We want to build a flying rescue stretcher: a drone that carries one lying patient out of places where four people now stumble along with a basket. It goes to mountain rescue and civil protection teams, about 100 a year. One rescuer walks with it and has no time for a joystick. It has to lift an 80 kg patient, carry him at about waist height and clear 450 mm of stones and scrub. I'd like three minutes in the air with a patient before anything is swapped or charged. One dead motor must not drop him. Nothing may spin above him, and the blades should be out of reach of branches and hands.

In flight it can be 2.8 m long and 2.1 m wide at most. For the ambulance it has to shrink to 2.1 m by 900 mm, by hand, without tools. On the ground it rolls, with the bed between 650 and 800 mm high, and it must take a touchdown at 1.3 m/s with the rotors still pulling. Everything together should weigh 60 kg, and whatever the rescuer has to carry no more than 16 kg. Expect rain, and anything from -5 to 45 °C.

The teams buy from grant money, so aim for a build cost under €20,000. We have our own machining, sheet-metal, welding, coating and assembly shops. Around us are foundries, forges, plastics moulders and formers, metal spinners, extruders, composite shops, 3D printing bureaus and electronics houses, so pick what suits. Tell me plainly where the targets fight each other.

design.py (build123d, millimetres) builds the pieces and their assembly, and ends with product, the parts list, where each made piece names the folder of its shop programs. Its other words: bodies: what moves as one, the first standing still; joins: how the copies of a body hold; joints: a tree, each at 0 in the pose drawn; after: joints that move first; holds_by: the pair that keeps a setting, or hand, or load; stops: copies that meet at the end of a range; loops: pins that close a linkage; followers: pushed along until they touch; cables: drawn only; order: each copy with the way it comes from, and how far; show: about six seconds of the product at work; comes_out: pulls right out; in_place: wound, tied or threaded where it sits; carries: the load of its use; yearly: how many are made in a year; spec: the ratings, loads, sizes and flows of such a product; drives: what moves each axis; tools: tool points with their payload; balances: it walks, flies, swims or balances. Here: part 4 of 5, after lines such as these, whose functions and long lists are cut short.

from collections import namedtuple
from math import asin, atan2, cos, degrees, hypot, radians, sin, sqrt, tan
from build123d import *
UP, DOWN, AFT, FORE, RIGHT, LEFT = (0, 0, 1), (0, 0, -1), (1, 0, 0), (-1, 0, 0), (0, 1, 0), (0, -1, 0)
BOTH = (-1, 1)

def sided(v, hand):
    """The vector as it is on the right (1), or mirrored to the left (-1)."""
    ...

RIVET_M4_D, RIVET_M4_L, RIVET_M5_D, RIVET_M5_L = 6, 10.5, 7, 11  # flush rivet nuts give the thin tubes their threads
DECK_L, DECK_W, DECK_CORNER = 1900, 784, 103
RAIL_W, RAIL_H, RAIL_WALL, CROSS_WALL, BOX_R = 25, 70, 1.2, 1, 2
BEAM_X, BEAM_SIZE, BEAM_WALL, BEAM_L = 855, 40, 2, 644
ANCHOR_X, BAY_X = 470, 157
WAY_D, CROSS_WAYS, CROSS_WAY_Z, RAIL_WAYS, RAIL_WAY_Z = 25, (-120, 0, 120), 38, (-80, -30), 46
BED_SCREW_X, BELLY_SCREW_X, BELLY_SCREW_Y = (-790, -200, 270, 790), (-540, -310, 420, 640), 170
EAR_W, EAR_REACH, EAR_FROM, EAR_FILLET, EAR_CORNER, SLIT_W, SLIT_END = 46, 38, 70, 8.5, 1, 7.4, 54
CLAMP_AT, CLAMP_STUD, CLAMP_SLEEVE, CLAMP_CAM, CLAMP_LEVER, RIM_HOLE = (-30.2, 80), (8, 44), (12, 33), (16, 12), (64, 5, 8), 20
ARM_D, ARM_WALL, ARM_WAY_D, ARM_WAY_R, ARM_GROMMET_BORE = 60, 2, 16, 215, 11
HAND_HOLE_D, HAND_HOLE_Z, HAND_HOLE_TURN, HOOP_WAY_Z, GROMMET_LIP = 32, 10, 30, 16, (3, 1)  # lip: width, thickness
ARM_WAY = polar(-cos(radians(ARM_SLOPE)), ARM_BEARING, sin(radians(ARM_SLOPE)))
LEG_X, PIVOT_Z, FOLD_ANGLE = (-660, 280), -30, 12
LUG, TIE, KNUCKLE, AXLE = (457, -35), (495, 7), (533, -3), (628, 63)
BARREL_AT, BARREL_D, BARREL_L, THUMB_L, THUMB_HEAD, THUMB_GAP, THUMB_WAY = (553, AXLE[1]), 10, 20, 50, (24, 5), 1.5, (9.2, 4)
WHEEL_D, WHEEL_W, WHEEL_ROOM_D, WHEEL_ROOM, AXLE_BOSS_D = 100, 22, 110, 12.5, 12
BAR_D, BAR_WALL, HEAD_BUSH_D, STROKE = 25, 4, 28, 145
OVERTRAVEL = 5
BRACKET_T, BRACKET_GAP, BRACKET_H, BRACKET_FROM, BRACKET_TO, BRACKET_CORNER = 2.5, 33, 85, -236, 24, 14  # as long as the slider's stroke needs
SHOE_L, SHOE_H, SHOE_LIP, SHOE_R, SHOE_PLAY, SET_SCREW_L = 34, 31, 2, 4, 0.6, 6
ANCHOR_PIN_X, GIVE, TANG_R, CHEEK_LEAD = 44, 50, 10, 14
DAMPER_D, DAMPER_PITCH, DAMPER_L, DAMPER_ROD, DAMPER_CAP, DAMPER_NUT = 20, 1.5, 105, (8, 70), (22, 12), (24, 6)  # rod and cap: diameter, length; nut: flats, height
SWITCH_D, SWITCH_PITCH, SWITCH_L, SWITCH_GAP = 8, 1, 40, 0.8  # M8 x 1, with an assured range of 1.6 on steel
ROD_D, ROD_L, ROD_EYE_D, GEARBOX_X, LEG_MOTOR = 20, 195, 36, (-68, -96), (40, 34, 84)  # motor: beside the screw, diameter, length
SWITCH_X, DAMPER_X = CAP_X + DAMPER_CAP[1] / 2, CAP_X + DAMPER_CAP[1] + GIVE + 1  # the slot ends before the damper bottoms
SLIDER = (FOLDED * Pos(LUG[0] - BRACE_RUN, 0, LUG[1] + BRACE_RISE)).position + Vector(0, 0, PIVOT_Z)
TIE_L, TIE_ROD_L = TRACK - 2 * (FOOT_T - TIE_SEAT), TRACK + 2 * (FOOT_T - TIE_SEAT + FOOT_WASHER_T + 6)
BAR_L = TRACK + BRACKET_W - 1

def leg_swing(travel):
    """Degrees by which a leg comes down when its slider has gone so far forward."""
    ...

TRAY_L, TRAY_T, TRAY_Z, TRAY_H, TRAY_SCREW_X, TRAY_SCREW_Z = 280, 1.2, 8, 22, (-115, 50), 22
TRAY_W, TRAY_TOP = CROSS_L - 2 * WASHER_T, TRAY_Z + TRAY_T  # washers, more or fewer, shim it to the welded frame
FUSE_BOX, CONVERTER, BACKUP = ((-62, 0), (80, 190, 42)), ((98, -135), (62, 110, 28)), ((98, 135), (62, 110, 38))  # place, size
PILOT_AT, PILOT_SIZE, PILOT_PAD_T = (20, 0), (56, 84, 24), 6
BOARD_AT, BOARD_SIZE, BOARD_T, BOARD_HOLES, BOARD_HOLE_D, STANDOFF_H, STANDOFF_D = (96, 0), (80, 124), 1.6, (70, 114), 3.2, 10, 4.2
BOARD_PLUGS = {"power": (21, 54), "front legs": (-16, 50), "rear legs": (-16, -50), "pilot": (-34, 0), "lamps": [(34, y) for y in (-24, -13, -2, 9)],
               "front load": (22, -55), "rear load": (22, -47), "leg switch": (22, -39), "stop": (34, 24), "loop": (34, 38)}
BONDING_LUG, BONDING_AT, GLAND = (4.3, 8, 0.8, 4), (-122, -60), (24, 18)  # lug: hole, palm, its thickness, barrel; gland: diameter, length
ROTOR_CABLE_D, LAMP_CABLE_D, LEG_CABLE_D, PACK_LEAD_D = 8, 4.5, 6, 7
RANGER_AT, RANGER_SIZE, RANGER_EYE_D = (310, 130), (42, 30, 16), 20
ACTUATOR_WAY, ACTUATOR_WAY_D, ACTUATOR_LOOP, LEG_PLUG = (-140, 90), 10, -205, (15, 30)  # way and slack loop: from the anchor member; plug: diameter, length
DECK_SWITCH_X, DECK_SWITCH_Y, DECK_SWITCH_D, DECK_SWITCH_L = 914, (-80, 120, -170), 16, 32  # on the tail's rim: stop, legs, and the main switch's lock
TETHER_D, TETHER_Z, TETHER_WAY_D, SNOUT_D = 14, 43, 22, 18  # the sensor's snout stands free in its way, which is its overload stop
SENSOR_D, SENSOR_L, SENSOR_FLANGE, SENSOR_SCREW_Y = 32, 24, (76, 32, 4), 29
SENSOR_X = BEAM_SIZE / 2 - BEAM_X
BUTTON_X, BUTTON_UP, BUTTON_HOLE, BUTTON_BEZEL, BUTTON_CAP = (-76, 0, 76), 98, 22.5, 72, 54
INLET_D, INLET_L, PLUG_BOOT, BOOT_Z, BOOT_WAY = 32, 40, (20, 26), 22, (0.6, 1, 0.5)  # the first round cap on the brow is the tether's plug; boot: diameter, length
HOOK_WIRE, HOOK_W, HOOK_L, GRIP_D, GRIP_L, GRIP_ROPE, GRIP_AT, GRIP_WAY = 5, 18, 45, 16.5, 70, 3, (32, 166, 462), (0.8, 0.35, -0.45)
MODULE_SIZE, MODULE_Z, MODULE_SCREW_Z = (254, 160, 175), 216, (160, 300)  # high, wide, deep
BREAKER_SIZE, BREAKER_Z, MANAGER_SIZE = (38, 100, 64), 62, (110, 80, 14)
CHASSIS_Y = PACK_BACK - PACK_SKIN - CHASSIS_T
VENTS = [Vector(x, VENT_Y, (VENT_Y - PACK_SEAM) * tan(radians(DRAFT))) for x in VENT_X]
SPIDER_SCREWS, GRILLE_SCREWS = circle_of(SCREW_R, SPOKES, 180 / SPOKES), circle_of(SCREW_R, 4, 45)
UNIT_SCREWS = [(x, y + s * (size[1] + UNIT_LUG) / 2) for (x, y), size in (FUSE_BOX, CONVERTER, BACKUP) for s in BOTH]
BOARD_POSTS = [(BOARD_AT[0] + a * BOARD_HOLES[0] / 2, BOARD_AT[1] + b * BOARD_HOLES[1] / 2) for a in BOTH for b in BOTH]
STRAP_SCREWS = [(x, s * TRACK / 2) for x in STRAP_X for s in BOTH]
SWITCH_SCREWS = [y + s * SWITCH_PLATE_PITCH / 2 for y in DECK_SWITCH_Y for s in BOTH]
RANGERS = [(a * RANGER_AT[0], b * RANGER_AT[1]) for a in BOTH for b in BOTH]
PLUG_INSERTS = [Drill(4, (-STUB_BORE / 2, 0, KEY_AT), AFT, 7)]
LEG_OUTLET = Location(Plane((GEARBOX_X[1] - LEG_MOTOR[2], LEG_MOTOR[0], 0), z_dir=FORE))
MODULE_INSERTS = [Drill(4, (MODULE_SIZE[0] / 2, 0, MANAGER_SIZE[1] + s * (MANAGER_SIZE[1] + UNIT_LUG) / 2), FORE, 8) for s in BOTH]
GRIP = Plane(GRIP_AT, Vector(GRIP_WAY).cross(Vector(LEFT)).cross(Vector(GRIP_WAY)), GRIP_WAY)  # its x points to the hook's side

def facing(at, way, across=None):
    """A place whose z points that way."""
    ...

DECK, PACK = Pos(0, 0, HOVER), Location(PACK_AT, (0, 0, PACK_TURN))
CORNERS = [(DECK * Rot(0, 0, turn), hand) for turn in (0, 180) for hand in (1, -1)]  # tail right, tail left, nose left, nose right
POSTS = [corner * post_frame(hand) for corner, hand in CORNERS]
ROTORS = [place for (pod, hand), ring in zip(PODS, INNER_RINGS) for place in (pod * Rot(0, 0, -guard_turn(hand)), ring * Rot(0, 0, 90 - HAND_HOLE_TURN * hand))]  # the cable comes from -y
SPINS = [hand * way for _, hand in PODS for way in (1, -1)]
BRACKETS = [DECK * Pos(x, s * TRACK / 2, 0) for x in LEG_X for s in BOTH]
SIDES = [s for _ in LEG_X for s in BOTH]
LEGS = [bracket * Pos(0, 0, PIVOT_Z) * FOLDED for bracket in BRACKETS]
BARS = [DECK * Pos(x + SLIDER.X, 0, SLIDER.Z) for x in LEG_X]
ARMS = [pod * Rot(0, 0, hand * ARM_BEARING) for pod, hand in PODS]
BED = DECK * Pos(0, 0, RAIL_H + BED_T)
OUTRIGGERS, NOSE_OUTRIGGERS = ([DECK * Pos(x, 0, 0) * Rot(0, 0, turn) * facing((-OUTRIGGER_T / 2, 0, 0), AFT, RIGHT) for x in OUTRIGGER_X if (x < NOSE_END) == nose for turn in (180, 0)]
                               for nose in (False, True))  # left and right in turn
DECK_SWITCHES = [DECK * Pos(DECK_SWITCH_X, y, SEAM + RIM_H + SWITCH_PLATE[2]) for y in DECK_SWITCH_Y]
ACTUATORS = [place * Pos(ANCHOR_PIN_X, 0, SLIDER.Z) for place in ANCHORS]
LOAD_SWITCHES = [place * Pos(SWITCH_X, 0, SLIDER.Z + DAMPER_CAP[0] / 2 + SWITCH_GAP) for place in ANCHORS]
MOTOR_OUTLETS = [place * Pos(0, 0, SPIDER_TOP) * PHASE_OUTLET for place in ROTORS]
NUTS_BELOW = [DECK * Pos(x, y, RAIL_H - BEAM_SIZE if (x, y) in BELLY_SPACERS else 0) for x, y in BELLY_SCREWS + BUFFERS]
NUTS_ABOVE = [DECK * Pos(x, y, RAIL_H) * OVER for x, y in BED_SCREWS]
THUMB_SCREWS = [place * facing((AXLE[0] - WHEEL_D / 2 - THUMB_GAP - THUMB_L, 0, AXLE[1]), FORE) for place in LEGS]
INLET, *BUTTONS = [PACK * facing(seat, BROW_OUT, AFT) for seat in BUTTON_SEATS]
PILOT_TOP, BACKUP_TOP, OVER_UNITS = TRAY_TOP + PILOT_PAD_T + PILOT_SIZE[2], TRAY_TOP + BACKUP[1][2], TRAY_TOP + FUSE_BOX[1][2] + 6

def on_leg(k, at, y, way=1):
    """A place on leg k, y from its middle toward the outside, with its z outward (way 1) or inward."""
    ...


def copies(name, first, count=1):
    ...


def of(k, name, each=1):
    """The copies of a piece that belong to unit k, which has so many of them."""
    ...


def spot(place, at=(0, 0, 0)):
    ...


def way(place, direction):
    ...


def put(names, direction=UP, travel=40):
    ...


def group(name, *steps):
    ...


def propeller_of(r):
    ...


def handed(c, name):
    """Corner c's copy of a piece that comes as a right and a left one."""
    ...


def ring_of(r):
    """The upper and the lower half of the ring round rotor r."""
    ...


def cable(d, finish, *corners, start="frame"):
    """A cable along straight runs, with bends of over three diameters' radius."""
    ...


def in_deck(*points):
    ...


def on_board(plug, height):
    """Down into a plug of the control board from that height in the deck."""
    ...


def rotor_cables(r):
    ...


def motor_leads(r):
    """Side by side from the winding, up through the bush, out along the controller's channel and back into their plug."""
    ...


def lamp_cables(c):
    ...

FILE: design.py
def into_the_bay(aft, y, lift=0):
    """Through a cross member's way at that y, from the tail or from the nose, and up over the units on the tray."""
    s = 1 if aft else -1
    return [(s * (BAY_X + 50), y, CROSS_WAY_Z + lift), (s * (BAY_X - 22), y, CROSS_WAY_Z + lift), (s * (BAY_X - 48), y, OVER_UNITS)]


def actuator_cable(p):
    """A loop under the belly gives it slack for the damper's stroke."""
    anchor, y = (-ANCHOR_X, ANCHOR_X)[p], ACTUATOR_WAY[1]
    x, loop = anchor + ACTUATOR_WAY[0], [(anchor + ACTUATOR_LOOP, across, SLIDER.Z) for across in (LEG_MOTOR[0], y)]
    inside = [(x - 60, 0, CROSS_WAY_Z), *into_the_bay(True, 0)[1:]] if p else [(x + 60, CROSS_WAYS[2], CROSS_WAY_Z), *into_the_bay(False, CROSS_WAYS[2])]
    return cable(LEG_CABLE_D, "black rubber", spot(ACTUATORS[p] * LEG_OUTLET, (0, 0, LEG_PLUG[1])), *in_deck(*loop, (x, y, SLIDER.Z), (x, y, CROSS_WAY_Z), *inside),
                 *on_board(BOARD_PLUGS[f"{PAIRS[p]} legs"], OVER_UNITS), start=f"{PAIRS[p]} actuator")


def load_cable(p):
    x, z = (-ANCHOR_X, ANCHOR_X)[p] + SWITCH_X, CROSS_WAY_Z - 7
    inside = [(x, 0, z), *into_the_bay(True, 0, -7)] if p else [(x, 0, z - 3), (x, -60, z - 3), *into_the_bay(False, CROSS_WAYS[0], -7)]
    return cable(3, "grey rubber", spot(LOAD_SWITCHES[p], (0, 0, SWITCH_L)), *in_deck(*inside), *on_board(BOARD_PLUGS[f"{PAIRS[p]} load"], OVER_UNITS))


def switch_cable(k, lane, lift, end):
    """From a switch on the tail, under the beam and along the deck's middle."""
    y, low = DECK_SWITCH_Y[k], RAIL_H - BEAM_SIZE - 6
    return cable(4, "grey rubber", spot(DECK_SWITCHES[k], (0, 0, -DECK_SWITCH_L)), *in_deck((DECK_SWITCH_X, y, low), (BEAM_X - 60, y, low), (ANCHOR_X + 140, lane, CROSS_WAY_Z + lift),
                                            *into_the_bay(True, lane, lift)), *end)


def ranger_cable(x, y):
    side = 1 if y > 0 else -1
    inside, port = into_the_bay(x > 0, side * 7 if x > 0 else side * (CROSS_WAYS[2] - 7)), (PILOT_AT[0] + x / 20, side * 25)
    return cable(3, "grey rubber", *in_deck((x, y, RANGER_SIZE[2]), (x, y, CROSS_WAY_Z), *inside, (*port, OVER_UNITS), (*port, PILOT_TOP)))


def in_pack(*points):
    return [spot(PACK, p) for p in points]


ROTOR_NAMES = [f"{corner} {which} rotor" for corner in ("tail right", "tail left", "nose left", "nose right") for which in ("outer", "inner")]
PAIRS, LEG_NAMES = ("front", "rear"), [f"{pair} {side}" for pair in ("front", "rear") for side in ("left", "right")]
EIGHT, FOUR = range(len(ROTORS)), range(len(LEGS))
PACK_OUT = way(PACK, RIGHT)
LIGHT, DARK, ORANGE = "#dcdcd6 paint", "#3c3c3c paint", "#e2641e plastic"
ALUMINIUM, HARD_ALUMINIUM, SHEET, PACK_PLASTIC = "aluminium 6061-T6", "aluminium 7075-T6", "aluminium 5052-H32", "PC-ABS V0"
FRAMELESS = "frameless outrunner motor kit 76 x 34, 800 V 8 kW, 17 kW peak"
ACTUATOR = f"linear actuator 24 V 3.2 A 750 N {STROKE + OVERTRAVEL} mm, self-locking to 2000 N, with end switches and Hall counter"  # its outer switch is set just short of the slider's stop
DAMPER = f"self-compensating hydraulic shock absorber M{DAMPER_D} x {DAMPER_PITCH}, {GIVE} mm, 85 J at 2000 N, with steel cap and 50 N return spring"
HARNESS, BUTTON = "stretcher harness, 50 mm webbing with buckles and sewn-in steel end plates", "palm button 22 mm, 24 V 2 A, IP67"
MODULE = "potted lithium battery module 800 V 2.5 Ah 100 A, 200 A peak, IP67, with protection and thermistors"
CONNECTOR = "latching twist-lock connector 1000 V 125 A, 250 A peak, IP67, with screen, interlock and data pins"
POST_CONNECTOR = "1000 V 4 x 30 A with earth and six small pins, coded for its corner, IP67"
ROTOR_PLUG = "latching keyed plug 1000 V 30 A with screen and two data pins, IP67"


def made(folder, material, finish):
    return {"folder": folder, "material": material, "finish": finish}


def bought(name, finish, material, grams, threads=()):
    """threads: (male, d, pitch, from, to)."""
    listed = [dict(zip(("male", "d", "pitch", "from", "to"), thread)) for thread in threads]
    return {"bought": name, "finish": finish, "material": material, "grams": grams, **({"threads": listed} if listed else {})}


def inserts(holes):
    return [(False, hole.d, 0.7, hole.at, Vector(hole.at) + Vector(hole.along) * hole.depth) for hole in holes]


def standard(name, *pieces):
    return {piece: {"bought": name} for piece in pieces}


def rotor_steps(r):
    return [group(f"bell {r}", put(of(r, "Bell")), put(of(r, "Motor shaft"), UP, 30), put(of(r, "Magnet ring"))),
            group(f"motor {r}", put(of(r, "Motor base")), put(of(r, "Stator") + of(r, "Winding"), DOWN),
                  put(copies("Motor bearing outer", 2 * r) + copies("Motor bearing inner", 2 * r), DOWN, 15),
                  put(copies("Motor bearing outer", 2 * r + 1) + copies("Motor bearing inner", 2 * r + 1), UP, 15),
                  put([f"@bell {r}"], DOWN, 70), put(of(r, "Shaft clip"), way(ROTORS[r], FORE), 25)),
            group(f"drive {r}", put(of(r, "Spider")), put([f"@motor {r}"], DOWN, 20), put(of(r, "Lead bush"), UP, 20), put(of(r, "Speed controller")), put(of(r, "Motor screw", 4)),
                  put(of(r, "Motor plug"), way(MOTOR_OUTLETS[r], UP), 15), put([propeller_of(r)], DOWN, 50), put(of(r, "Hub plate"), DOWN, 15), put(of(r, "Propeller screw", 4), DOWN, 25))]


def pod_steps(c):
    (corner, hand), pair = CORNERS[c], (2 * c, 2 * c + 1)
    (shell, floor), (inner_shell, inner_floor) = (ring_of(r) for r in pair)
    down_the_post = way(POSTS[c], DOWN)
    return [*rotor_steps(pair[0]), *rotor_steps(pair[1]),
            group(f"inner ring {c}", put(of(pair[1], "Duct hoop")), put([inner_shell]), put([inner_floor], DOWN)),
            group(f"pod {c}", put(of(pair[0], "Duct hoop")), put(of(c, "Arm"), way(ARMS[c], AFT)), put(copies("Arm gusset", 2 * c)), put(copies("Arm gusset", 2 * c + 1), DOWN),
                  put([shell]), put([floor], DOWN), put([f"@inner ring {c}"], way(corner, FORE)),
                  put(of(c, "Elbow"), way(corner, -sided(ARM_WAY, hand))), put(of(c, "Post"), down_the_post), put(of(c, "Post foot"), down_the_post),
                  put(of(c, "Spider rivet nut", 2 * len(SPIDER_SCREWS)), UP, 20), put(of(c, "Grille rivet nut", 2 * len(GRILLE_SCREWS)), DOWN, 20),
                  *({"put": copies("Arm grommet", 2 * c + j), "path": [way(ARMS[c], (0, -s * (ARM_D / 2 - ARM_WALL), HAND_HOLE_Z / 3)), way(ARMS[c], (-ARM_D, 0, 0))]} for j, s in enumerate(BOTH)),
                  *(put(of(r, "Hoop bush"), way(ROTORS[r], RIGHT), 15) for r in pair), put(of(c, "Post plug"), down_the_post, 60), put(of(c, "Key screw"), way(POSTS[c], FORE), 15),
                  *(put([f"@drive {r}"], UP, 90) for r in pair), put(of(c, "Spider screw", 2 * len(SPIDER_SCREWS)), UP, 20),
                  *(put(of(r, "Controller plug"), way(ROTORS[r], LEFT), 15) for r in pair),
                  put(of(c, "Grille", 2), DOWN, 20), put(of(c, "Grille screw", 2 * len(GRILLE_SCREWS)), DOWN, 20), put(of(c, "Lamp strip")))]


def leg_steps(k):
    out, back = (0, SIDES[k], 0), (0, -SIDES[k], 0)
    bearing = [copies("Wheel bearing outer", 2 * k + j) + copies("Wheel bearing inner", 2 * k + j) for j in (0, 1)]
    return [group(f"wheel {k}", put(of(k, "Wheel")), put(bearing[0], back, 15), put(of(k, "Axle spacer"), out, 25), put(bearing[1], out, 15)),
            group(f"brace {k}", put(of(k, "Brace")), put(of(k, "Eye bush") + of(k, "Head bush"), out, 12)),
            group(f"leg {k}", put(of(k, "Leg")), put(of(k, "Leg cap"), way(LEGS[k], FORE), 12), put(of(k, "Pivot sleeve"), out, 35),
                  put(copies("Pivot bush", 2 * k), back, 15), put(copies("Pivot bush", 2 * k + 1), out, 15),
                  put(of(k, "Foot half left"), LEFT, 30), put([f"@wheel {k}"], RIGHT, 30), put([f"@brace {k}"], RIGHT, 30),
                  put(of(k, "Barrel nut"), RIGHT, 30), put(of(k, "Foot half right"), RIGHT, 30),
                  *(put(copies("Knuckle washer", 2 * k + j) + copies("Axle washer", 2 * k + j), side, 10) for j, side in enumerate((back, out))),
                  put(of(k, "Knuckle bolt") + of(k, "Axle bolt") + of(k, "Brace pin"), out, 65), put(of(k, "Knuckle nut") + of(k, "Axle nut"), back, 20),
                  put(of(k, "Brace clip"), way(LEGS[k], FORE), 20), put(of(k, "Thumb screw"), way(LEGS[k], FORE), 60))]


def pair_steps(p):
    a, b = 2 * p, 2 * p + 1
    return [*leg_steps(a), *leg_steps(b),
            group(f"legs {p}", put([f"@leg {a}"]), put(of(p, "Tie tube"), RIGHT, 15), put([f"@leg {b}"], RIGHT, 15), put(of(p, "Tie rod"), RIGHT, TIE_ROD_L + 10),
                  *(put(of(k, name), (0, SIDES[k], 0), 15) for name in ("Tie washer", "Tie nut") for k in (a, b))),
            *({"put": copies("Shoe", 2 * k + j), "path": [(0, -s * 3.2, 0), (0, 0, -BRACKET_H)]} for k in (a, b) for j, s in enumerate(BOTH)),
            put([f"@legs {p}"], DOWN, 80), put(of(a, "Pivot pin"), LEFT, 50), put(of(b, "Pivot pin"), RIGHT, 50), put(of(p, "Pivot clip", 2), DOWN, 45),
            put(of(p, "Damper") + of(p, "Damper rod"), FORE, 200), put(of(p, "Damper nut"), AFT, 105), put(of(p, "Load switch"), UP, 90), put(of(p, "Load switch nut"), UP, 90),
            put(of(p, "Actuator") + of(p, "Actuator rod"), DOWN, 50), put(copies("Pivot pin", 4 + p), LEFT, 50), put(copies("Pivot clip", 4 + p), DOWN, 25), put(of(p, "Actuator plug"), FORE, 15),
            put(of(p, "Slide bar"), LEFT, BAR_L + 20), put(of(p, "Shoe screw", 4), FORE, 180),
            *(put(of(k, name, each), (0, SIDES[k], 0), 10) for name, each in (("Slot cover", 1), ("Cover screw", 2)) for k in (a, b))]


MEMBERS = copies("Cross member", 0, 2) + copies("Anchor member", 0, 2)
RAILS = copies("Rail", 0, 2)
FRAME_NUT_HOSTS = [*RAILS * len(BELLY_SCREW_X), *(name for name in ("Anchor member-1", "Cross member-1", "Cross member-2", "Anchor member-2", "Nose beam-1") for _ in BOTH),
                   *RAILS, *["Tail beam-1"] * 2, *RAILS * len(BED_SCREW_X), *(rail for rail in RAILS for _ in TRAY_SCREW_X)]
RIM_NUT_HOSTS = [f"Hull rim {'right' if y > 0 else 'left'}-1" for y in SWITCH_SCREWS]
RIBS = copies("Outrigger", 0, len(OUTRIGGERS)) + copies("Nose outrigger", 0, len(NOSE_OUTRIGGERS))  # left and right in turn
HULL_RIBS = [*RIBS[:len(OUTRIGGERS)], *copies("Tail rib", 0, 2)]
BONDED_RIBS = [*HULL_RIBS, *RIBS[len(OUTRIGGERS):], *copies("Nose rib", 0, 2)]
BILGE_BEADS, RIM_BEADS = [rib.replace("-", " bead-") for rib in BONDED_RIBS], copies("Rim bead", 0, len(BONDED_RIBS))
GROMMETS = copies("Gallery grommet", 0, len(RIBS))
SWITCHES = ["Stop switch-1", "Leg switch-1", "Main switch-1"]
TRAY_INSERTS = copies("Standoff", 0, len(BOARD_POSTS)) + copies("Unit nut", 0, len(UNIT_SCREWS) + 1)
BUSH_HOSTS = {"Cable bush": ["Rail-1"] * 2 + ["Rail-2"] * 2 + ["Cross member-1"] * 3 + ["Cross member-2"], "Anchor bush": ["Anchor member-1"] * 3 + ["Anchor member-2"]}
LEG_RANGE = round(leg_swing(STROKE))
MODULE_TOP = MODULE_Z + MODULE_SIZE[0] / 2
FUSE_BOX_FRONT = FUSE_BOX[0][0] - FUSE_BOX[1][0] / 2
BOOT = INLET * facing((0, 0, BOOT_Z), BOOT_WAY)


def spin(turns):
    return {name: 360 * turns * s for name, s in zip(ROTOR_NAMES, SPINS)}


def legs_out(travel):
    """In the air the dampers do not give."""
    return {f"{pair} {joint}": value for pair in PAIRS for joint, value in (("ram", travel), ("actuator", 0))}


product = {
    "name": "Flying rescue stretcher",
    "yearly": 100,
    "pieces": {
        "Rail": made("rail", ALUMINIUM, DARK),
        "Cross member": made("cross_member", ALUMINIUM, DARK),
        "Anchor member": made("anchor_member", ALUMINIUM, DARK),
        "Tail beam": made("tail_beam", ALUMINIUM, DARK),
        "Nose beam": made("nose_beam", ALUMINIUM, DARK),
        "Post socket right": made("post_socket_right", ALUMINIUM, DARK),
        "Post socket left": made("post_socket_left", ALUMINIUM, DARK),
        "Strap boss": made("strap_boss", ALUMINIUM, DARK),
        "Outrigger": made("outrigger", ALUMINIUM, DARK),
        "Nose outrigger": made("nose_outrigger", ALUMINIUM, DARK),
        "Tail rib": made("tail_rib", ALUMINIUM, DARK),
        "Nose rib": made("nose_rib", ALUMINIUM, DARK),
        "Hull side": made("hull_side", "ASA", "#8e8e8a plastic"),
        "Hull rim right": made("hull_rim_right", "ASA", "#8e8e8a plastic"),
        "Hull rim left": made("hull_rim_left", "ASA", "#8e8e8a plastic"),
        "Nose side": made("nose_side", "ASA", "#dcdcd6 plastic"),
        "Nose rim": made("nose_rim", "ASA", "#dcdcd6 plastic"),
        "Belly": made("belly", "ABS", "#343434 plastic"),
        "Belly rib": made("belly_rib", "ABS", "#343434 plastic"),
        "Bed panel": made("bed_panel", HARD_ALUMINIUM, "aluminium"),
        "Pad": made("pad", "foam", "#55585a foam"),
        "Post": made("post", ALUMINIUM, LIGHT),
        "Post foot": made("post_foot", ALUMINIUM, LIGHT),
        "Elbow": made("elbow", "aluminium A356", LIGHT),
        "Arm": made("arm", ALUMINIUM, LIGHT),
        "Duct hoop": made("duct_hoop", ALUMINIUM, LIGHT),
        "Arm gusset": made("arm_gusset", ALUMINIUM, LIGHT),
        "Guard shell right": made("guard_shell_right", ALUMINIUM, LIGHT),
        "Guard shell left": made("guard_shell_left", ALUMINIUM, LIGHT),
        "Guard floor right": made("guard_floor_right", ALUMINIUM, LIGHT),
        "Guard floor left": made("guard_floor_left", ALUMINIUM, LIGHT),
        "Inner guard shell": made("inner_guard_shell", ALUMINIUM, LIGHT),
        "Inner guard floor": made("inner_guard_floor", ALUMINIUM, LIGHT),
        "Spider": made("spider", ALUMINIUM, "#2e2e2e anodised aluminium"),
        "Grille": made("grille", HARD_ALUMINIUM, "#2e2e2e anodised aluminium"),
        "Motor base": made("motor_base", ALUMINIUM, "aluminium"),
        "Bell": made("bell", ALUMINIUM, "aluminium"),
        "Motor shaft": made("motor_shaft", "hardened shaft steel", "steel"),
        "Propeller right": made("propeller_right", "PA6-GF30", ORANGE),
        "Propeller left": made("propeller_left", "PA6-GF30", ORANGE),
        "Hub plate": made("hub_plate", ALUMINIUM, "aluminium"),
        "Leg bracket": made("leg_bracket", ALUMINIUM, DARK),
        "Slot cover": made("slot_cover", "ABS", "#343434 plastic"),
        "Leg": made("leg", ALUMINIUM, "#3c3c3c anodised aluminium"),
        "Foot half left": made("foot_half_left", "acetal (POM)", "#484848 plastic"),
        "Foot half right": made("foot_half_right", "acetal (POM)", "#484848 plastic"),
        "Tie tube": made("tie_tube", ALUMINIUM, "#3c3c3c anodised aluminium"),
        "Brace": made("brace", ALUMINIUM, "#585858 anodised aluminium"),
        "Shoe": made("shoe", "acetal (POM)", "black plastic"),
        "Slide bar": made("slide_bar", HARD_ALUMINIUM, "#3c3c3c anodised aluminium"),
        "Pivot pin": made("pivot_pin", "stainless steel 303", "stainless steel"),
        "Brace pin": made("brace_pin", "stainless steel 303", "stainless steel"),
        "Axle spacer": made("axle_spacer", ALUMINIUM, "aluminium"),
        "Clevis": made("clevis", ALUMINIUM, DARK),
        "Pivot sleeve": made("pivot_sleeve", ALUMINIUM, "aluminium"),
        "Switch plate": made("switch_plate", ALUMINIUM, "#2e2e2e anodised aluminium"),
        "Tray": made("tray", SHEET, "aluminium"),
        "Damping pad": made("damping_pad", "foam", "black foam"),
        "Control board": made("control_board", "FR4", "green"),
        "Pack front": made("pack_front", PACK_PLASTIC, "#dcdcd6 plastic"),
        "Pack back": made("pack_back", PACK_PLASTIC, "#dcdcd6 plastic"),
        "Pack chassis": made("pack_chassis", ALUMINIUM, "aluminium"),
        "Pillar": made("pillar", PACK_PLASTIC, "#dcdcd6 plastic"),
        "Strap bar": made("strap_bar", ALUMINIUM, "aluminium"),
        "Tether anchor": made("tether_anchor", ALUMINIUM, "anodised aluminium"),
        "Stator": bought(FRAMELESS, "#5a6a3a paint", "steel", 486),
        "Winding": bought(FRAMELESS, "copper", "copper", 290),
        "Magnet ring": bought(FRAMELESS, "blackened steel", "steel", 378),
        "Speed controller": bought("potted sensorless speed controller 800 V 30 A, CAN, IP67", "#2e2e2e anodised aluminium", "aluminium", 150),
        "Lamp strip": bought("silicone LED strip 24 V 3 W, self-adhesive, IP67", "#f0401c plastic", "silicone", 18),
        "Wheel": bought("castor wheel 100 x 22, nylon with polyurethane tread, for 608 bearings", "black rubber", "PA6", 120),
        "Actuator": bought(ACTUATOR, DARK, "aluminium", 650),
        "Actuator rod": bought(ACTUATOR, "stainless steel", "stainless steel", 150),
        "Actuator plug": bought("six-pole plug 24 V 6 A with crimp contacts, IP67", "black plastic", "PA6", 8),
        "Damper": bought(DAMPER, "stainless steel", "stainless steel", 160, [(True, DAMPER_D, DAMPER_PITCH, (0, 0, 0), (0, 0, DAMPER_L - 1))]),
        "Damper rod": bought(DAMPER, "steel", "steel", 60),
        "Damper nut": bought(f"lock nut M{DAMPER_D} x {DAMPER_PITCH}, {DAMPER_NUT[0]} across flats", "stainless steel", "stainless steel", 9, [(False, DAMPER_D, DAMPER_PITCH, (0, 0, 0), (0, 0, DAMPER_NUT[1]))]),
        "Load switch": bought("inductive proximity switch M8 x 1, flush, 2 mm range, 24 V, IP67", "stainless steel", "stainless steel", 9, [(True, SWITCH_D, SWITCH_PITCH, (0, 0, 0), (0, 0, SWITCH_L - 4))]),
        "Pivot bush": bought("flanged bronze-backed PTFE bush 12 x 14 x 12, 250 MPa static", "bronze", "phosphor bronze", 5),
        "Eye bush": bought("polymer bush 8 x 10 x 10", "#404040 plastic", "acetal", 0.4),
        "Head bush": bought("polymer bush 25 x 28 x 10", "#404040 plastic", "acetal", 1.7),
        "Cable bush": bought("nylon cable bush 25 x 25", "black plastic", "PA6", 4),
        "Anchor bush": bought("nylon cable bush 25 x 40", "black plastic", "PA6", 7),
        "Gallery grommet": bought("rubber grommet 40 x 36", "black rubber", "rubber", 2),
        "Hoop bush": bought("EPDM membrane grommet 32 for cables to 10", "#b4b4b0 rubber", "rubber", 3),
        "Arm grommet": bought("rubber grommet 16 x 11", "black rubber", "rubber", 0.7),
        "Belly grommet": bought("rubber grommet 10 x 6", "black rubber", "rubber", 0.3),
        "Lead bush": bought("flanged PTFE sleeve 9 x 16", "white plastic", "PTFE", 0.8),
        "Leg cap": bought("ribbed end plug for box tube 40 x 30", "black plastic", "LDPE", 4),
        "Hull tape": bought("glass-fibre seam tape 20 mm, for the hull", "#d8d8d2 fabric", "fabric", 40),
        "Nose tape": bought("glass-fibre seam tape 20 mm, for the nose", "#d8d8d2 fabric", "fabric", 22),
        **{f"{name} bead": bought("elastic polyurethane adhesive, laid as a bead", "grey rubber", "rubber", grams)
           for name, grams in (("Outrigger", 2.3), ("Nose outrigger", 2.2), ("Tail rib", 0.7), ("Nose rib", 0.7), ("Rim", 0.6))},
        "Bed seal": bought("self-adhesive closed-cell EPDM sponge strip 4 mm", "black foam", "foam", 35),
        "Pack seal": bought("closed-cell EPDM sponge T section 4 x 10, joined to a ring", "#dcdcd6 foam", "foam", 14),
        "Vent membrane": bought("self-adhesive ePTFE vent 13 mm, IP67", "white fabric", "fabric", 0.1),
        "Tether grip": bought("stainless mesh cable grip for 12 to 15 mm, 2 kN, with offset eye and snap hook", "stainless steel", "stainless steel", 40),
        **{name: bought("rivet nut M4, flush head", "aluminium", "aluminium", 0.5, [(False, 4, 0.7, (0, 0, 0), (0, 0, RIVET_M4_L))])
           for name in ("Frame rivet nut", "Spider rivet nut", "Grille rivet nut", "Rim rivet nut")},
        "Sensor rivet nut": bought("rivet nut M5, flush head", "stainless steel", "stainless steel", 1.5, [(False, 5, 0.8, (0, 0, 0), (0, 0, RIVET_M5_L))]),
        "Belly spacer": bought("hexagon spacer M4 x 30, male and female", "aluminium", "aluminium", 3.3,
                               [(False, 4, 0.7, (0, 0, 0), (0, 0, 12)), (True, 4, 0.7, (0, 0, RAIL_H - BEAM_SIZE), (0, 0, RAIL_H - BEAM_SIZE + 8))]),
        "Buffer": bought("rubber buffer 16 x 11 with moulded-in washer", "black rubber", "rubber", 2),
        "Pack foot": bought("self-adhesive rubber foot 16 x 7", "#8e8e8a rubber", "rubber", 1.1),
        "Pack heel": bought("self-adhesive rubber foot 16 x 4", "#8e8e8a rubber", "rubber", 0.7),
        "Post clamp": bought("cam lever M8 x 44 with thrust sleeve", "#2e2e2e anodised aluminium", "aluminium", 42, [(True, CLAMP_STUD[0], 1.25, (0, 0, -EAR_W / 2), (0, 0, -CLAMP_STUD[1]))]),

        "Post plug": bought(f"blind-mate plug {POST_CONNECTOR}", "black plastic", "PBT", 50, inserts(PLUG_INSERTS)),
        "Deck socket": bought(f"touch-proof blind-mate socket {POST_CONNECTOR}", "black plastic", "PBT", 60),
        **{name: bought(kind, finish, "PA6", 18, [(True, DECK_SWITCH_D, 1, (0, 0, 0), (0, 0, -12))]) for name, kind, finish in (
            ("Stop switch", "latching emergency stop switch 16 mm, 24 V 3 A, two break contacts, IP65", "#c0281e plastic"),
            ("Leg switch", "hold-to-run rotary switch 16 mm, 24 V 3 A, three positions, IP65", "black plastic"),
            ("Main switch", "key switch 16 mm, 24 V 3 A, key free in both positions, IP65", "chrome"))},
        "Switch nut": bought("panel nut M16 x 1", "black plastic", "PA6", 1, [(False, DECK_SWITCH_D, 1, (0, 0, 0), (0, 0, 4))]),
        "Barrel nut": bought("barrel nut M6, 10 x 20", "stainless steel", "stainless steel", 10, [(False, 6, 1, (-BARREL_D / 2, 0, 0), (BARREL_D / 2, 0, 0))]),
        "Thumb screw": bought("knurled thumb screw M6 x 50 with locking patch", "black plastic", "stainless steel", 15, [(True, 6, 1, (0, 0, 0), (0, 0, -THUMB_L))]),
        "Bonding lug": bought("ring terminal 2.5 mm2 M4", "tin", "copper", 1),
        "Body strap": bought(HARNESS, "black fabric", "fabric", 55),
        "Leg strap": bought(HARNESS, "black fabric", "fabric", 50),
        "Buckle": bought(HARNESS, "#e4e4e0 plastic", "acetal", 50),
        "Fuse box": bought("sealed distribution box 1000 V 125 A, 250 A peak, IP67, with gland, eight 25 A fuses, one 2 A fuse and a data hub", "black plastic", "PBT", 520),
        **{name: bought(ROTOR_PLUG, "#e8b020 plastic" if name == "Rotor plug" else "black plastic", "PA6", 12) for name in ("Rotor plug", "Controller plug")},
        "Motor plug": bought("latching keyed three-pole plug 1000 V 30 A with crimp contacts, IP67", "#e8b020 plastic", "PA6", 5),
        "Converter": bought("isolated DC converter 800 V to 24 V 240 W", "aluminium", "aluminium", 300),
        "Backup battery": bought("lithium battery 24 V 2.5 Ah with protection, thermistor, charger, ideal diodes, on input, hold-on input and two fused outputs", "#28508c plastic", "PC", 420),
        "Flight controller": bought("potted flight controller 3 W with 5 V and 24 V inputs, two inertial units, compass, barometer, CAN", "#2e2e2e anodised aluminium", "aluminium", 110),
        "Range sensor": bought("laser range and optical flow sensor 5 V 0.5 W, IP65, self-adhesive", "black plastic", "ABS", 15),
        "Tether sensor": bought("three-axis force sensor 5 V 500 N with cable clamp and guide tube", "aluminium", "aluminium", 90),
        "Battery module": bought(MODULE, "#28508c plastic", "PC", 11500, inserts(MODULE_INSERTS)),
        "Battery manager": bought("potted battery management unit 800 V, IP67, with balancing, thermistor inputs, charge counter, buzzer and insulation monitor", "black plastic", "PC", 150),
        "Contactor unit": bought("battery disconnect unit 1000 V 125 A, 250 A peak, IP67, with contactor, safety timer, precharge and 100 A fuse", "black plastic", "PBT", 450),
        "Button case": bought(BUTTON, "#dcdcd6 plastic", "PC", 45, [(True, BUTTON_HOLE - 0.5, 1, (0, 0, 0), (0, 0, -15))]),
        "Button nut": bought("panel nut M22 x 1", "black plastic", "PA6", 2, [(False, BUTTON_HOLE - 0.5, 1, (0, 0, 0), (0, 0, 5))]),
        "Stop button": bought(BUTTON, "#cfdde8 plastic", "PC", 12),
        "Lift button": bought(BUTTON, "#9fdcf8 plastic", "PC", 12),
        "Shoulder strap left": bought("backpack shoulder strap 44 mm, left", "#9a9a96 fabric", "fabric", 50),
        "Shoulder strap right": bought("backpack shoulder strap 44 mm, right", "#9a9a96 fabric", "fabric", 50),
        "Pack socket": bought(CONNECTOR, "#dcdcd6 plastic", "PBT", 130, [(True, INLET_D, 1.5, (0, 0, 0), (0, 0, -15))]),
        "Socket nut": bought("panel nut M32 x 1.5", "black plastic", "PA6", 4, [(False, INLET_D, 1.5, (0, 0, 0), (0, 0, 6))]),
        "Tether plug": bought(CONNECTOR, "#e8e8e2 plastic", "PBT", 80),
        **{name: bought("thick washer DIN 7349 M6", "stainless steel", "stainless steel", 4.6) for name in ("Knuckle washer", "Tie washer")},
        **standard("BEARING 6000", "Motor bearing outer", "Motor bearing inner"),
        **standard("BEARING 608", "Wheel bearing outer", "Wheel bearing inner"),
        **standard("TAPPING 4.2x19", "Pillar screw"),
        # Machine screws that have no lock nut come with a locking patch
        **standard("ISO7380 M3x6", "Board screw"),
        **standard("ISO7380 M4x4", "Cover screw"),
        **standard("ISO7380 M4x6", "Bonding screw"),
        **standard("ISO7380 M4x8", "Unit screw", "Module screw", "Manager screw"),
        **standard("ISO7380 M4x12", "Bed screw", "Belly screw", "Buffer screw", "Tray screw", "Shoulder screw", "Switch screw"),
        **standard("ISO10642 M4x12", "Anchor screw"),
        **standard("ISO10642 M4x16", "Propeller screw", "Grille screw", "Spider screw"),
        **standard("ISO7380 M5x16", "Sensor screw"),
        **standard("ISO7380 M8x16", "Strap screw"),
        **standard("ISO7380 M6x55", "Knuckle bolt"),
        **standard("ISO7380 M8x55", "Axle bolt"),
        **standard(f"ISO4026 M4x{SET_SCREW_L}", "Shoe screw"),
        **standard("ISO4762 M3x10", "Socket screw"),
        **standard("ISO4762 M4x8", "Key screw"),
        **standard("ISO4762 M4x30", "Motor screw"),
        **standard("ISO7089 M4", "Module washer", "Tray washer"),
        **standard("ISO7089 M8", "Axle washer"),
        **standard("ISO7040 M6", "Knuckle nut"),
        **standard("ISO7040 M8", "Axle nut"),
        **standard("ISO4035 M8x1", "Load switch nut"),
        **standard("DIN1587 M6", "Tie nut"),
        **standard(f"ROD M6x{TIE_ROD_L}", "Tie rod"),
        **standard("DIN6799 6", "Brace clip"),
        **standard("DIN6799 7", "Shaft clip"),
        **standard("DIN6799 9", "Pivot clip"),
        **standard(f"STANDOFF M3x{STANDOFF_H}", "Standoff"),
        **standard("CLINCH M4", "Unit nut"),
    },
    "bodies": {
        "frame": ["Rail-1"],  # it takes in the posts, which come out, and the pack, which a rescuer carries
        **{name: [propeller_of(r), *of(r, "Hub plate"), *of(r, "Propeller screw", 4), *of(r, "Bell"), *of(r, "Magnet ring"), *of(r, "Motor shaft"), *of(r, "Shaft clip"),
                  *of(r, "Motor bearing inner", 2)] for r, name in enumerate(ROTOR_NAMES)},
        **{f"{pair} slider": [*of(p, "Slide bar"), *of(p, "Shoe", 4), *of(p, "Shoe screw", 4)] for p, pair in enumerate(PAIRS)},
        **{f"{pair} actuator": [*of(p, "Actuator"), *of(p, "Actuator plug"), *copies("Pivot pin", 4 + p), *copies("Pivot clip", 4 + p)] for p, pair in enumerate(PAIRS)},
        **{f"{pair} {body}": of(p, name) for p, pair in enumerate(PAIRS) for body, name in (("damper", "Damper rod"), ("ram", "Actuator rod"))},
        **{f"{pair} legs": [*of(p, "Tie tube"), *of(p, "Tie rod"), *of(p, "Barrel nut", 2),
                            *(copy for name in ("Pivot bush", "Wheel bearing inner", "Knuckle washer", "Axle washer") for copy in of(p, name, 4)),
                            *(copy for name in ("Leg", "Leg cap", "Pivot sleeve", "Foot half left", "Foot half right", "Knuckle bolt", "Knuckle nut", "Tie washer", "Tie nut", "Axle spacer", "Axle bolt",
                                                "Axle nut", "Brace pin", "Brace clip") for copy in of(p, name, 2))] for p, pair in enumerate(PAIRS)},
        **{f"{name} brace": [*of(k, "Brace"), *of(k, "Eye bush"), *of(k, "Head bush")] for k, name in enumerate(LEG_NAMES)},
        **{f"{name} wheel": [*of(k, "Wheel"), *of(k, "Wheel bearing outer", 2)] for k, name in enumerate(LEG_NAMES)},
        **{f"{name} lock": of(k, "Thumb screw") for k, name in enumerate(LEG_NAMES)},
    },
    "joins": [
        # TIG welds of the frame and of the posts; the rings' seams are laser-welded, and they and the strap bosses' welds are dressed flush
        *([rail, other, "weld"] for k, rail in enumerate(RAILS) for other in (*MEMBERS, "Tail beam-1", "Nose beam-1", *RIBS[k::2], *copies("Strap boss", 0, len(STRAP_SCREWS))[k::2])),
        *([handed(c, "Post socket"), "Tail beam-1" if c < 2 else "Nose beam-1", "weld"] for c in FOUR),
        *([rib, f"{end} beam-1", "weld"] for end in ("Tail", "Nose") for rib in copies(f"{end} rib", 0, 2)),
        *([*of(k, "Leg bracket"), RAILS[k % 2], "weld"] for k in FOUR),
        *([*of(p, "Clevis"), *of(p, "Anchor member"), "weld"] for p in (0, 1)),
        *([*of(c, a), *of(c, b), "weld"] for c in FOUR for a, b in (("Post foot", "Post"), ("Post", "Elbow"), ("Elbow", "Arm"))),
        *([*of(c, "Arm"), other, "weld"] for c in FOUR for other in (*of(2 * c, "Duct hoop"), *of(c, "Arm gusset", 2), *ring_of(2 * c))),
        *([half, other, "weld"] for c in FOUR for others in (of(c, "Arm gusset", 2), ring_of(2 * c + 1)) for half, other in zip(ring_of(2 * c), others)),
        *([half, *of(r, "Duct hoop"), "weld"] for r in EIGHT for half in ring_of(r)),
        *([*ring_of(r), "weld"] for r in EIGHT),
        *([*of(c, "Post foot"), handed(c, "Post socket"), "clamp"] for c in FOUR),
        # Each rivet nut is upset behind its wall, and drawn as a plain sleeve
        *([*of(k, name), host, "crimp"] for name, hosts in (("Frame rivet nut", FRAME_NUT_HOSTS), ("Sensor rivet nut", ["Nose beam-1"] * 2), ("Rim rivet nut", RIM_NUT_HOSTS)) for k, host in enumerate(hosts)),
        *([copy, half, "crimp"] for r in EIGHT for half, name, screws in zip(ring_of(r), ("Spider", "Grille"), (SPIDER_SCREWS, GRILLE_SCREWS)) for copy in of(r, f"{name} rivet nut", len(screws))),
        *([copy, "Tray-1", "press"] for copy in TRAY_INSERTS),
        # Cable bushes, grommets, leg caps and plugs hold by lips, ribs and latches of their own, which are not drawn
        *([*of(k, name), host, "press"] for name, hosts in BUSH_HOSTS.items() for k, host in enumerate(hosts)),
        *([grommet, rib, "press"] for grommet, rib in zip(GROMMETS, RIBS)),
        *([*of(p, name), host, "press"] for p in (0, 1) for name, host in (("Belly grommet", "Belly-1"), ("Actuator plug", f"Actuator-{p + 1}"))),
        *([*of(r, a), *of(r, b), "press"] for r in EIGHT for a, b in (("Hoop bush", "Duct hoop"), ("Controller plug", "Speed controller"), ("Motor plug", "Speed controller"))),
        *([copy, *of(c, "Arm"), "press"] for c in FOUR for copy in of(c, "Arm grommet", 2)),
        *([*of(k, "Leg cap"), *of(k, "Leg"), "press"] for k in FOUR),
        *([copy, "Fuse box-1", "press"] for copy in copies("Rotor plug", 0, len(ROTORS))),
        # The motor's round seats take retaining compound, which holds when they are hot
        *([*of(r, a), *of(r, b), "glue"] for r in EIGHT for a, b in (("Stator", "Motor base"), ("Motor shaft", "Bell"), ("Magnet ring", "Bell"))),
        # The inner rings are a push fit on the shaft, between the bell and the clip
        *([ring, *of(r, host), "press"] for r in EIGHT for name, host in (("Motor bearing outer", "Motor base"), ("Motor bearing inner", "Motor shaft")) for ring in of(r, name, 2)),
        *([copy, *of(k, host), "press"] for k in FOUR for name, each, host in (("Pivot bush", 2, "Pivot sleeve"), ("Eye bush", 1, "Brace"), ("Head bush", 1, "Brace"),
                                                                               ("Wheel bearing outer", 2, "Wheel")) for copy in of(k, name, each)),
        *([*of(k, "Pivot sleeve"), *of(k, "Leg"), "glue"] for k in FOUR),  # retaining compound; the bushes' flanges keep it in
        # The deck's shells are cemented into one skin, taped behind their seam and bonded to the ribs; pads, seal, lamps, range sensors and the pack's feet are self-adhesive
        *([f"Hull rim {side}-1", other, "glue"] for side in ("right", "left") for other in ("Hull side-1", "Nose rim-1")),
        *([f"{a}-1", f"{b}-1", "glue"] for a, b in (("Hull rim right", "Hull rim left"), ("Nose side", "Nose rim"), ("Nose side", "Hull side"), ("Belly", "Hull side"), ("Belly", "Nose side"),
                                                    ("Hull tape", "Hull side"), ("Hull tape", "Hull rim right"), ("Hull tape", "Hull rim left"), ("Nose tape", "Nose side"), ("Nose tape", "Nose rim"),
                                                    ("Pad", "Bed panel"), ("Bed seal", "Bed panel"), ("Damping pad", "Tray"), ("Flight controller", "Damping pad"))),
        *([bead, other, "glue"] for bead, rib in zip(BILGE_BEADS, BONDED_RIBS) for other in (rib, "Hull side-1" if rib in HULL_RIBS else "Nose side-1")),
        *([bead, other, "glue"] for k, (bead, rib) in enumerate(zip(RIM_BEADS, BONDED_RIBS)) for other in (rib, f"Hull rim {('left', 'right')[k % 2]}-1" if rib in HULL_RIBS else "Nose rim-1")),
        *([*of(c, "Lamp strip"), handed(c, "Guard shell"), "glue"] for c in FOUR),
        *([copy, "Belly-1", "glue"] for copy in copies("Range sensor", 0, 4) + copies("Belly rib", 0, 2)),
        *([copy, "Pack front-1", "glue"] for copy in copies("Pillar", 0, 4) + copies("Pack foot", 0, 2)),
        *([copy, "Pack back-1", "glue"] for copy in ["Pack seal-1", *copies("Pack heel", 0, 2), *copies("Vent membrane", 0, len(VENTS))]),
        ["Tether grip-1", "Tether anchor-1", "linked"],
    ],
    "joints": [
        *({"name": name, "type": "hinge", "on": "frame", "moves": name, "at": spot(ROTORS[r]), "axis": UP} for r, name in enumerate(ROTOR_NAMES)),
        *({"name": f"{pair} {body}", "type": "slide", "on": "frame", "moves": f"{pair} {body}", "at": spot(ACTUATORS[p]), "axis": AFT, "range": [0, GIVE], "after": {f"{pair} ram": STROKE},
           "holds_by": "load"} for p, pair in enumerate(PAIRS) for body in ("actuator", "damper")),
        *({"name": f"{pair} ram", "type": "slide", "on": f"{pair} actuator", "moves": f"{pair} ram", "at": spot(BARS[p]), "axis": FORE, "range": [0, STROKE], "after": {f"{pair} actuator": 0}} for p, pair in enumerate(PAIRS)),
        *({"name": f"{pair} slider", "type": "slide", "on": "frame", "moves": f"{pair} slider", "at": spot(BARS[p]), "axis": FORE, "range": [0, STROKE]} for p, pair in enumerate(PAIRS)),
        *({"name": f"{pair} legs", "type": "hinge", "on": "frame", "moves": f"{pair} legs", "at": spot(DECK, (LEG_X[p], 0, PIVOT_Z)), "axis": RIGHT, "range": [0, LEG_RANGE]}
          for p, pair in enumerate(PAIRS)),
        *({"name": f"{name} brace", "type": "hinge", "on": f"{PAIRS[k // 2]} slider", "moves": f"{name} brace", "at": spot(BRACKETS[k], SLIDER), "axis": RIGHT}
          for k, name in enumerate(LEG_NAMES)),
        *({"name": f"{name} wheel", "type": "hinge", "on": f"{PAIRS[k // 2]} legs", "moves": f"{name} wheel", "at": spot(on_leg(k, AXLE, 0)), "axis": RIGHT}
          for k, name in enumerate(LEG_NAMES)),
        *({"name": f"{name} lock", "type": "screw", "on": f"{PAIRS[k // 2]} legs", "moves": f"{name} lock", "at": spot(THUMB_SCREWS[k]), "axis": way(THUMB_SCREWS[k], DOWN), "pitch": 1,
           "range": [-360 * (AXLE[0] - WHEEL_D / 2 - BARREL_AT[0] + BARREL_D / 2), 360 * THUMB_GAP], "comes_out": True} for k, name in enumerate(LEG_NAMES)),
    ],
    "loops": [
        *({"between": [f"{pair} ram", f"{pair} slider"], "at": spot(BARS[p]), "axis": RIGHT} for p, pair in enumerate(PAIRS)),
        *({"between": [f"{name} brace", f"{PAIRS[k // 2]} legs"], "at": spot(on_leg(k, LUG, 0)), "axis": RIGHT} for k, name in enumerate(LEG_NAMES)),
    ],
    "stops": [
        *({"joint": f"{pair} slider", "at": 0, "between": [f"Foot half left-{2 * p + 1}", f"Buffer-{2 * p + 1}"]} for p, pair in enumerate(PAIRS)),
        *({"joint": f"{pair} slider", "at": STROKE, "between": [f"Shoe-{4 * p + 1}", f"Leg bracket-{2 * p + 1}"]} for p, pair in enumerate(PAIRS)),
        *({"joint": f"{pair} actuator", "at": end, "between": [*copies("Pivot pin", 4 + p), *of(p, "Clevis")]} for p, pair in enumerate(PAIRS) for end in (0, GIVE)),
        *({"joint": f"{name} lock", "at": 360 * THUMB_GAP, "between": [*of(k, "Thumb screw"), *of(k, "Wheel")]} for k, name in enumerate(LEG_NAMES)),
    ],
    "followers": [{"joint": f"{pair} damper", "between": [*of(p, "Damper rod"), *of(p, "Actuator")], "toward": -1} for p, pair in enumerate(PAIRS)],
    "drives": [
        *({"joint": name, "by": [*of(r, "Stator"), *of(r, "Magnet ring")], "rated": 7.6, "peak": 12.3, "speed": 13200 * 6} for r, name in enumerate(ROTOR_NAMES)),
        *({"joint": f"{pair} ram", "by": [*of(p, "Actuator"), *of(p, "Actuator rod")], "rated": 750, "peak": 820, "speed": 25} for p, pair in enumerate(PAIRS)),  # peak: the board limits the current to 3.5 A
    ],
    "tools": [{"on": "Bed panel-1", "at": spot(BED), "payload_kg": 80}],
    "balances": True,
    # 800 V, 80 A in hover (95 A at 680 V), 190 A for seconds, to which the controllers hold the draw: battery module, contactor unit with its 100 A fuse, socket, tether, fuse box.
    #   The voltage is that high so that the thin tether carries the power: its 2 x 10 mm2 warm by 33 to 47 K in a flight, and stay under 150 C even if a whole pack is drawn at the peak.
    #   From there, each on a 25 A fuse and through its post's connector: eight speed controllers (10 A, 24 A peak; 2 x 2.5 mm2 ETFE and a CAN pair), with three 2.5 mm2 leads to each winding.
    #   One pack lifts the patient for a minute and a half; with 20 s left its manager sounds and orders a landing.
    #   Neither pole touches the frame; the cables' screens bond the pods, and the lug on the tray the frame, to the insulation monitor.
    # 24 V, 10 A: fuse box with a 2 A fuse, converter, backup battery (for the controls and legs, not the rotors), whose two outputs the main switch turns on.
    #   While the rotors are armed, the flight controller keeps both on by its hold-on line, whatever that switch does.
    #   One output feeds the flight controller alone, the other the control board, which has a fuse each for legs, logic, lamps and sensors.
    #   Its two bridges drive the actuators (3.2 A each; Hall lines in the same cable) from the leg switch or the flight controller, unless a load switch says that the legs bear weight.
    # 5 V, 1 A: control board to the flight controller as its second supply. That feeds and reads the four range sensors and the tether sensor, and commands the rotors through the fuse box's hub.
    # The stop button on the pack and the stop switch on the tail break one loop through the tether. On the ground the rotors stop at once.
    #   In the air the stretcher holds its height until the Hall counters show the legs right out (5.8 s), and then lands at 0.3 m/s; 15 s after the stop a safety timer drops the contactor, whatever the software does.
    #   The stop switch's second contact starts a delay on the control board, which drops the leg bridges' relay 9 to 16 s later; the stop button drops it through the flight controller once the legs are out.
    #   The lift button goes to the battery manager.
    # When a speed controller reports a dead motor or falls silent, the flight controller holds the height until the legs are right out, but for 8 s at most, and then lands at 0.3 m/s.
    # Each cable is drawn in with bare crimp contacts, which then latch into their plugs and can be released again.
    #   A stainless draw wire is laid along each way through a pod before its rings are closed, and an old cable pulls its successor in.
    "cables": [
        cable(TETHER_D, "#d8d8d2 rubber", *(spot(BOOT, (0, 0, PLUG_BOOT[1] + z)) for z in (0, 31)), *in_pack(*(GRIP.from_local_coords((0, 0, z)) for z in (-72, GRIP_L + 30))),
              (-1177, 0, 462), (-1095, 0, 498), (-1022, 0, 548), (-1005, 0, 613),
              *in_deck((-DECK_L / 2 - 48, 0, TETHER_Z), (SENSOR_X + 100, 0, TETHER_Z), (-ANCHOR_X - 80, 0, CROSS_WAY_Z), (FUSE_BOX_FRONT - GLAND[1], 0, CROSS_WAY_Z))),
        cable(3, "#4a9a30 rubber", *in_deck(*((x, y, TRAY_TOP + 2.2) for x, y in ((FUSE_BOX_FRONT, -22), (BONDING_AT[0], -22), (BONDING_AT[0], BONDING_AT[1] + 1.8 * BONDING_LUG[1]))))),
        *(run for r in EIGHT for run in rotor_cables(r)),
        *(run for r in EIGHT for run in motor_leads(r)),
        *(run for c in FOUR for run in lamp_cables(c)),
        *(run(p) for run in (actuator_cable, load_cable) for p in (0, 1)),
        switch_cable(0, -4.5, 6, on_board(BOARD_PLUGS["stop"], OVER_UNITS)),
        cable(3, "grey rubber", *on_board(BOARD_PLUGS["loop"], OVER_UNITS + 7)[::-1], *in_deck(*((FUSE_BOX[0][0], BOARD_PLUGS["loop"][1], z) for z in (OVER_UNITS + 7, TRAY_TOP + FUSE_BOX[1][2])))),
        switch_cable(1, 4.5, 6, on_board(BOARD_PLUGS["leg switch"], OVER_UNITS)),
        switch_cable(2, 6, -5, in_deck((110, 100, OVER_UNITS + 6), (110, 100, BACKUP_TOP))),
        *(ranger_cable(x, y) for x, y in RANGERS),
        cable(3, "grey rubber", *in_deck((SENSOR_X + 18, -SENSOR_D / 2, TETHER_Z), (SENSOR_X + 18, CROSS_WAYS[0], TETHER_Z), (-ANCHOR_X - 80, CROSS_WAYS[0], CROSS_WAY_Z),
                                         *into_the_bay(False, CROSS_WAYS[0]), (PILOT_AT[0], -34, OVER_UNITS), (PILOT_AT[0], -34, PILOT_TOP))),
        cable(5, "orange rubber", *in_deck((-22, -80, 22), (20, -80, 22), (20, -135, 22), (67, -135, 22))),
        cable(6, "grey rubber", *in_deck((80, -100, TRAY_TOP + CONVERTER[1][2]), (80, -100, 66), (80, 100, 66), (80, 100, BACKUP_TOP))),
        cable(3, "grey rubber", *in_deck((67, 100, 40), (PILOT_AT[0], 100, 40), (PILOT_AT[0], 70, 28), (PILOT_AT[0], PILOT_SIZE[1] / 2, 28))),
        cable(3, "grey rubber", *in_deck((67, 114, 40), (PILOT_AT[0] - 14, 114, 40), (PILOT_AT[0] - 14, 70, 28), (PILOT_AT[0] - 14, PILOT_SIZE[1] / 2, 28))),  # hold-on line
        cable(6, "grey rubber", *in_deck((BOARD_AT[0] + BOARD_PLUGS["power"][0], 80, 40)), *on_board(BOARD_PLUGS["power"], 40)),
        cable(3, "grey rubber", *in_deck((PILOT_AT[0] + PILOT_SIZE[0] / 2, 0, 34)), *on_board(BOARD_PLUGS["pilot"], 34)),
        cable(3, "grey rubber", *in_deck((PILOT_AT[0] - PILOT_SIZE[0] / 2, 0, 28), (-22, 0, 28))),
        *(cable(PACK_LEAD_D, "orange rubber", *in_pack((x, -40, MODULE_Z - MODULE_SIZE[0] / 2), (x, -40, BREAKER_Z - 4), (x, CHASSIS_Y - BREAKER_SIZE[2], BREAKER_Z - 4))) for x in (-25, 25)),
        *(cable(PACK_LEAD_D, "orange rubber", *(spot(INLET, (0, 6 * s, -INLET_L - z)) for z in (0, 22)), *in_pack(*((x, 47 + 7 * s, z) for x, z in ((-106, 350), (-106, BREAKER_Z - 8), (-BREAKER_SIZE[1] / 2, BREAKER_Z - 8)))))
          for s in BOTH),
        *(cable(3, "grey rubber", spot(place, (7, 0, -INLET_L)), spot(place, (7, 0, -INLET_L - 16)), *in_pack((x / 2, 12, MODULE_TOP + 32), (x / 2, 12, MODULE_TOP + MANAGER_SIZE[2])))
          for place, x in zip([INLET, *BUTTONS], BUTTON_X)),
        cable(3, "grey rubber", *in_pack((MANAGER_SIZE[0] / 2, 10, MODULE_TOP + 7), (64, 10, MODULE_TOP + 7), (64, 10, MODULE_TOP + 30), (100, 10, MODULE_TOP + 30),
                                         (100, 10, BREAKER_Z - 10), (40, 10, BREAKER_Z - 10), (40, CHASSIS_Y - BREAKER_SIZE[2], BREAKER_Z - 10))),
        cable(3, "grey rubber", *(spot(BUTTONS[0], (-5, 0, -INLET_L - z)) for z in (0, 30)),
              *in_pack((104, 45, MODULE_TOP + 36), (104, 45, BREAKER_Z - 8), (BREAKER_SIZE[1] / 2, 45, BREAKER_Z - 8))),
    ],
    "order": [
        put(MEMBERS), put(["Rail-1"], LEFT), put(["Rail-2"], RIGHT), put(["Tail beam-1"], AFT), put(["Nose beam-1"], FORE),
        *(put([handed(c, "Post socket")], way(corner, (0, hand, 0)), 60) for c, (corner, hand) in enumerate(CORNERS)),
        put(RIBS[::2], LEFT), put(RIBS[1::2], RIGHT), put(copies("Tail rib", 0, 2), AFT), put(copies("Nose rib", 0, 2), FORE), put(copies("Strap boss", 0, len(STRAP_SCREWS)), UP, 25),
        put(copies("Leg bracket", 0, 4) + copies("Clevis", 0, 2), DOWN),
        put(copies("Frame rivet nut", 0, len(NUTS_BELOW)), DOWN, 20), put(copies("Frame rivet nut", len(NUTS_BELOW), len(NUTS_ABOVE)), UP, 20),
        *(put(copies("Frame rivet nut", len(NUTS_BELOW + NUTS_ABOVE) + 2 * k, 2), inward, 20) for k, inward in enumerate((RIGHT, LEFT))), put(copies("Sensor rivet nut", 0, 2), AFT, 20),
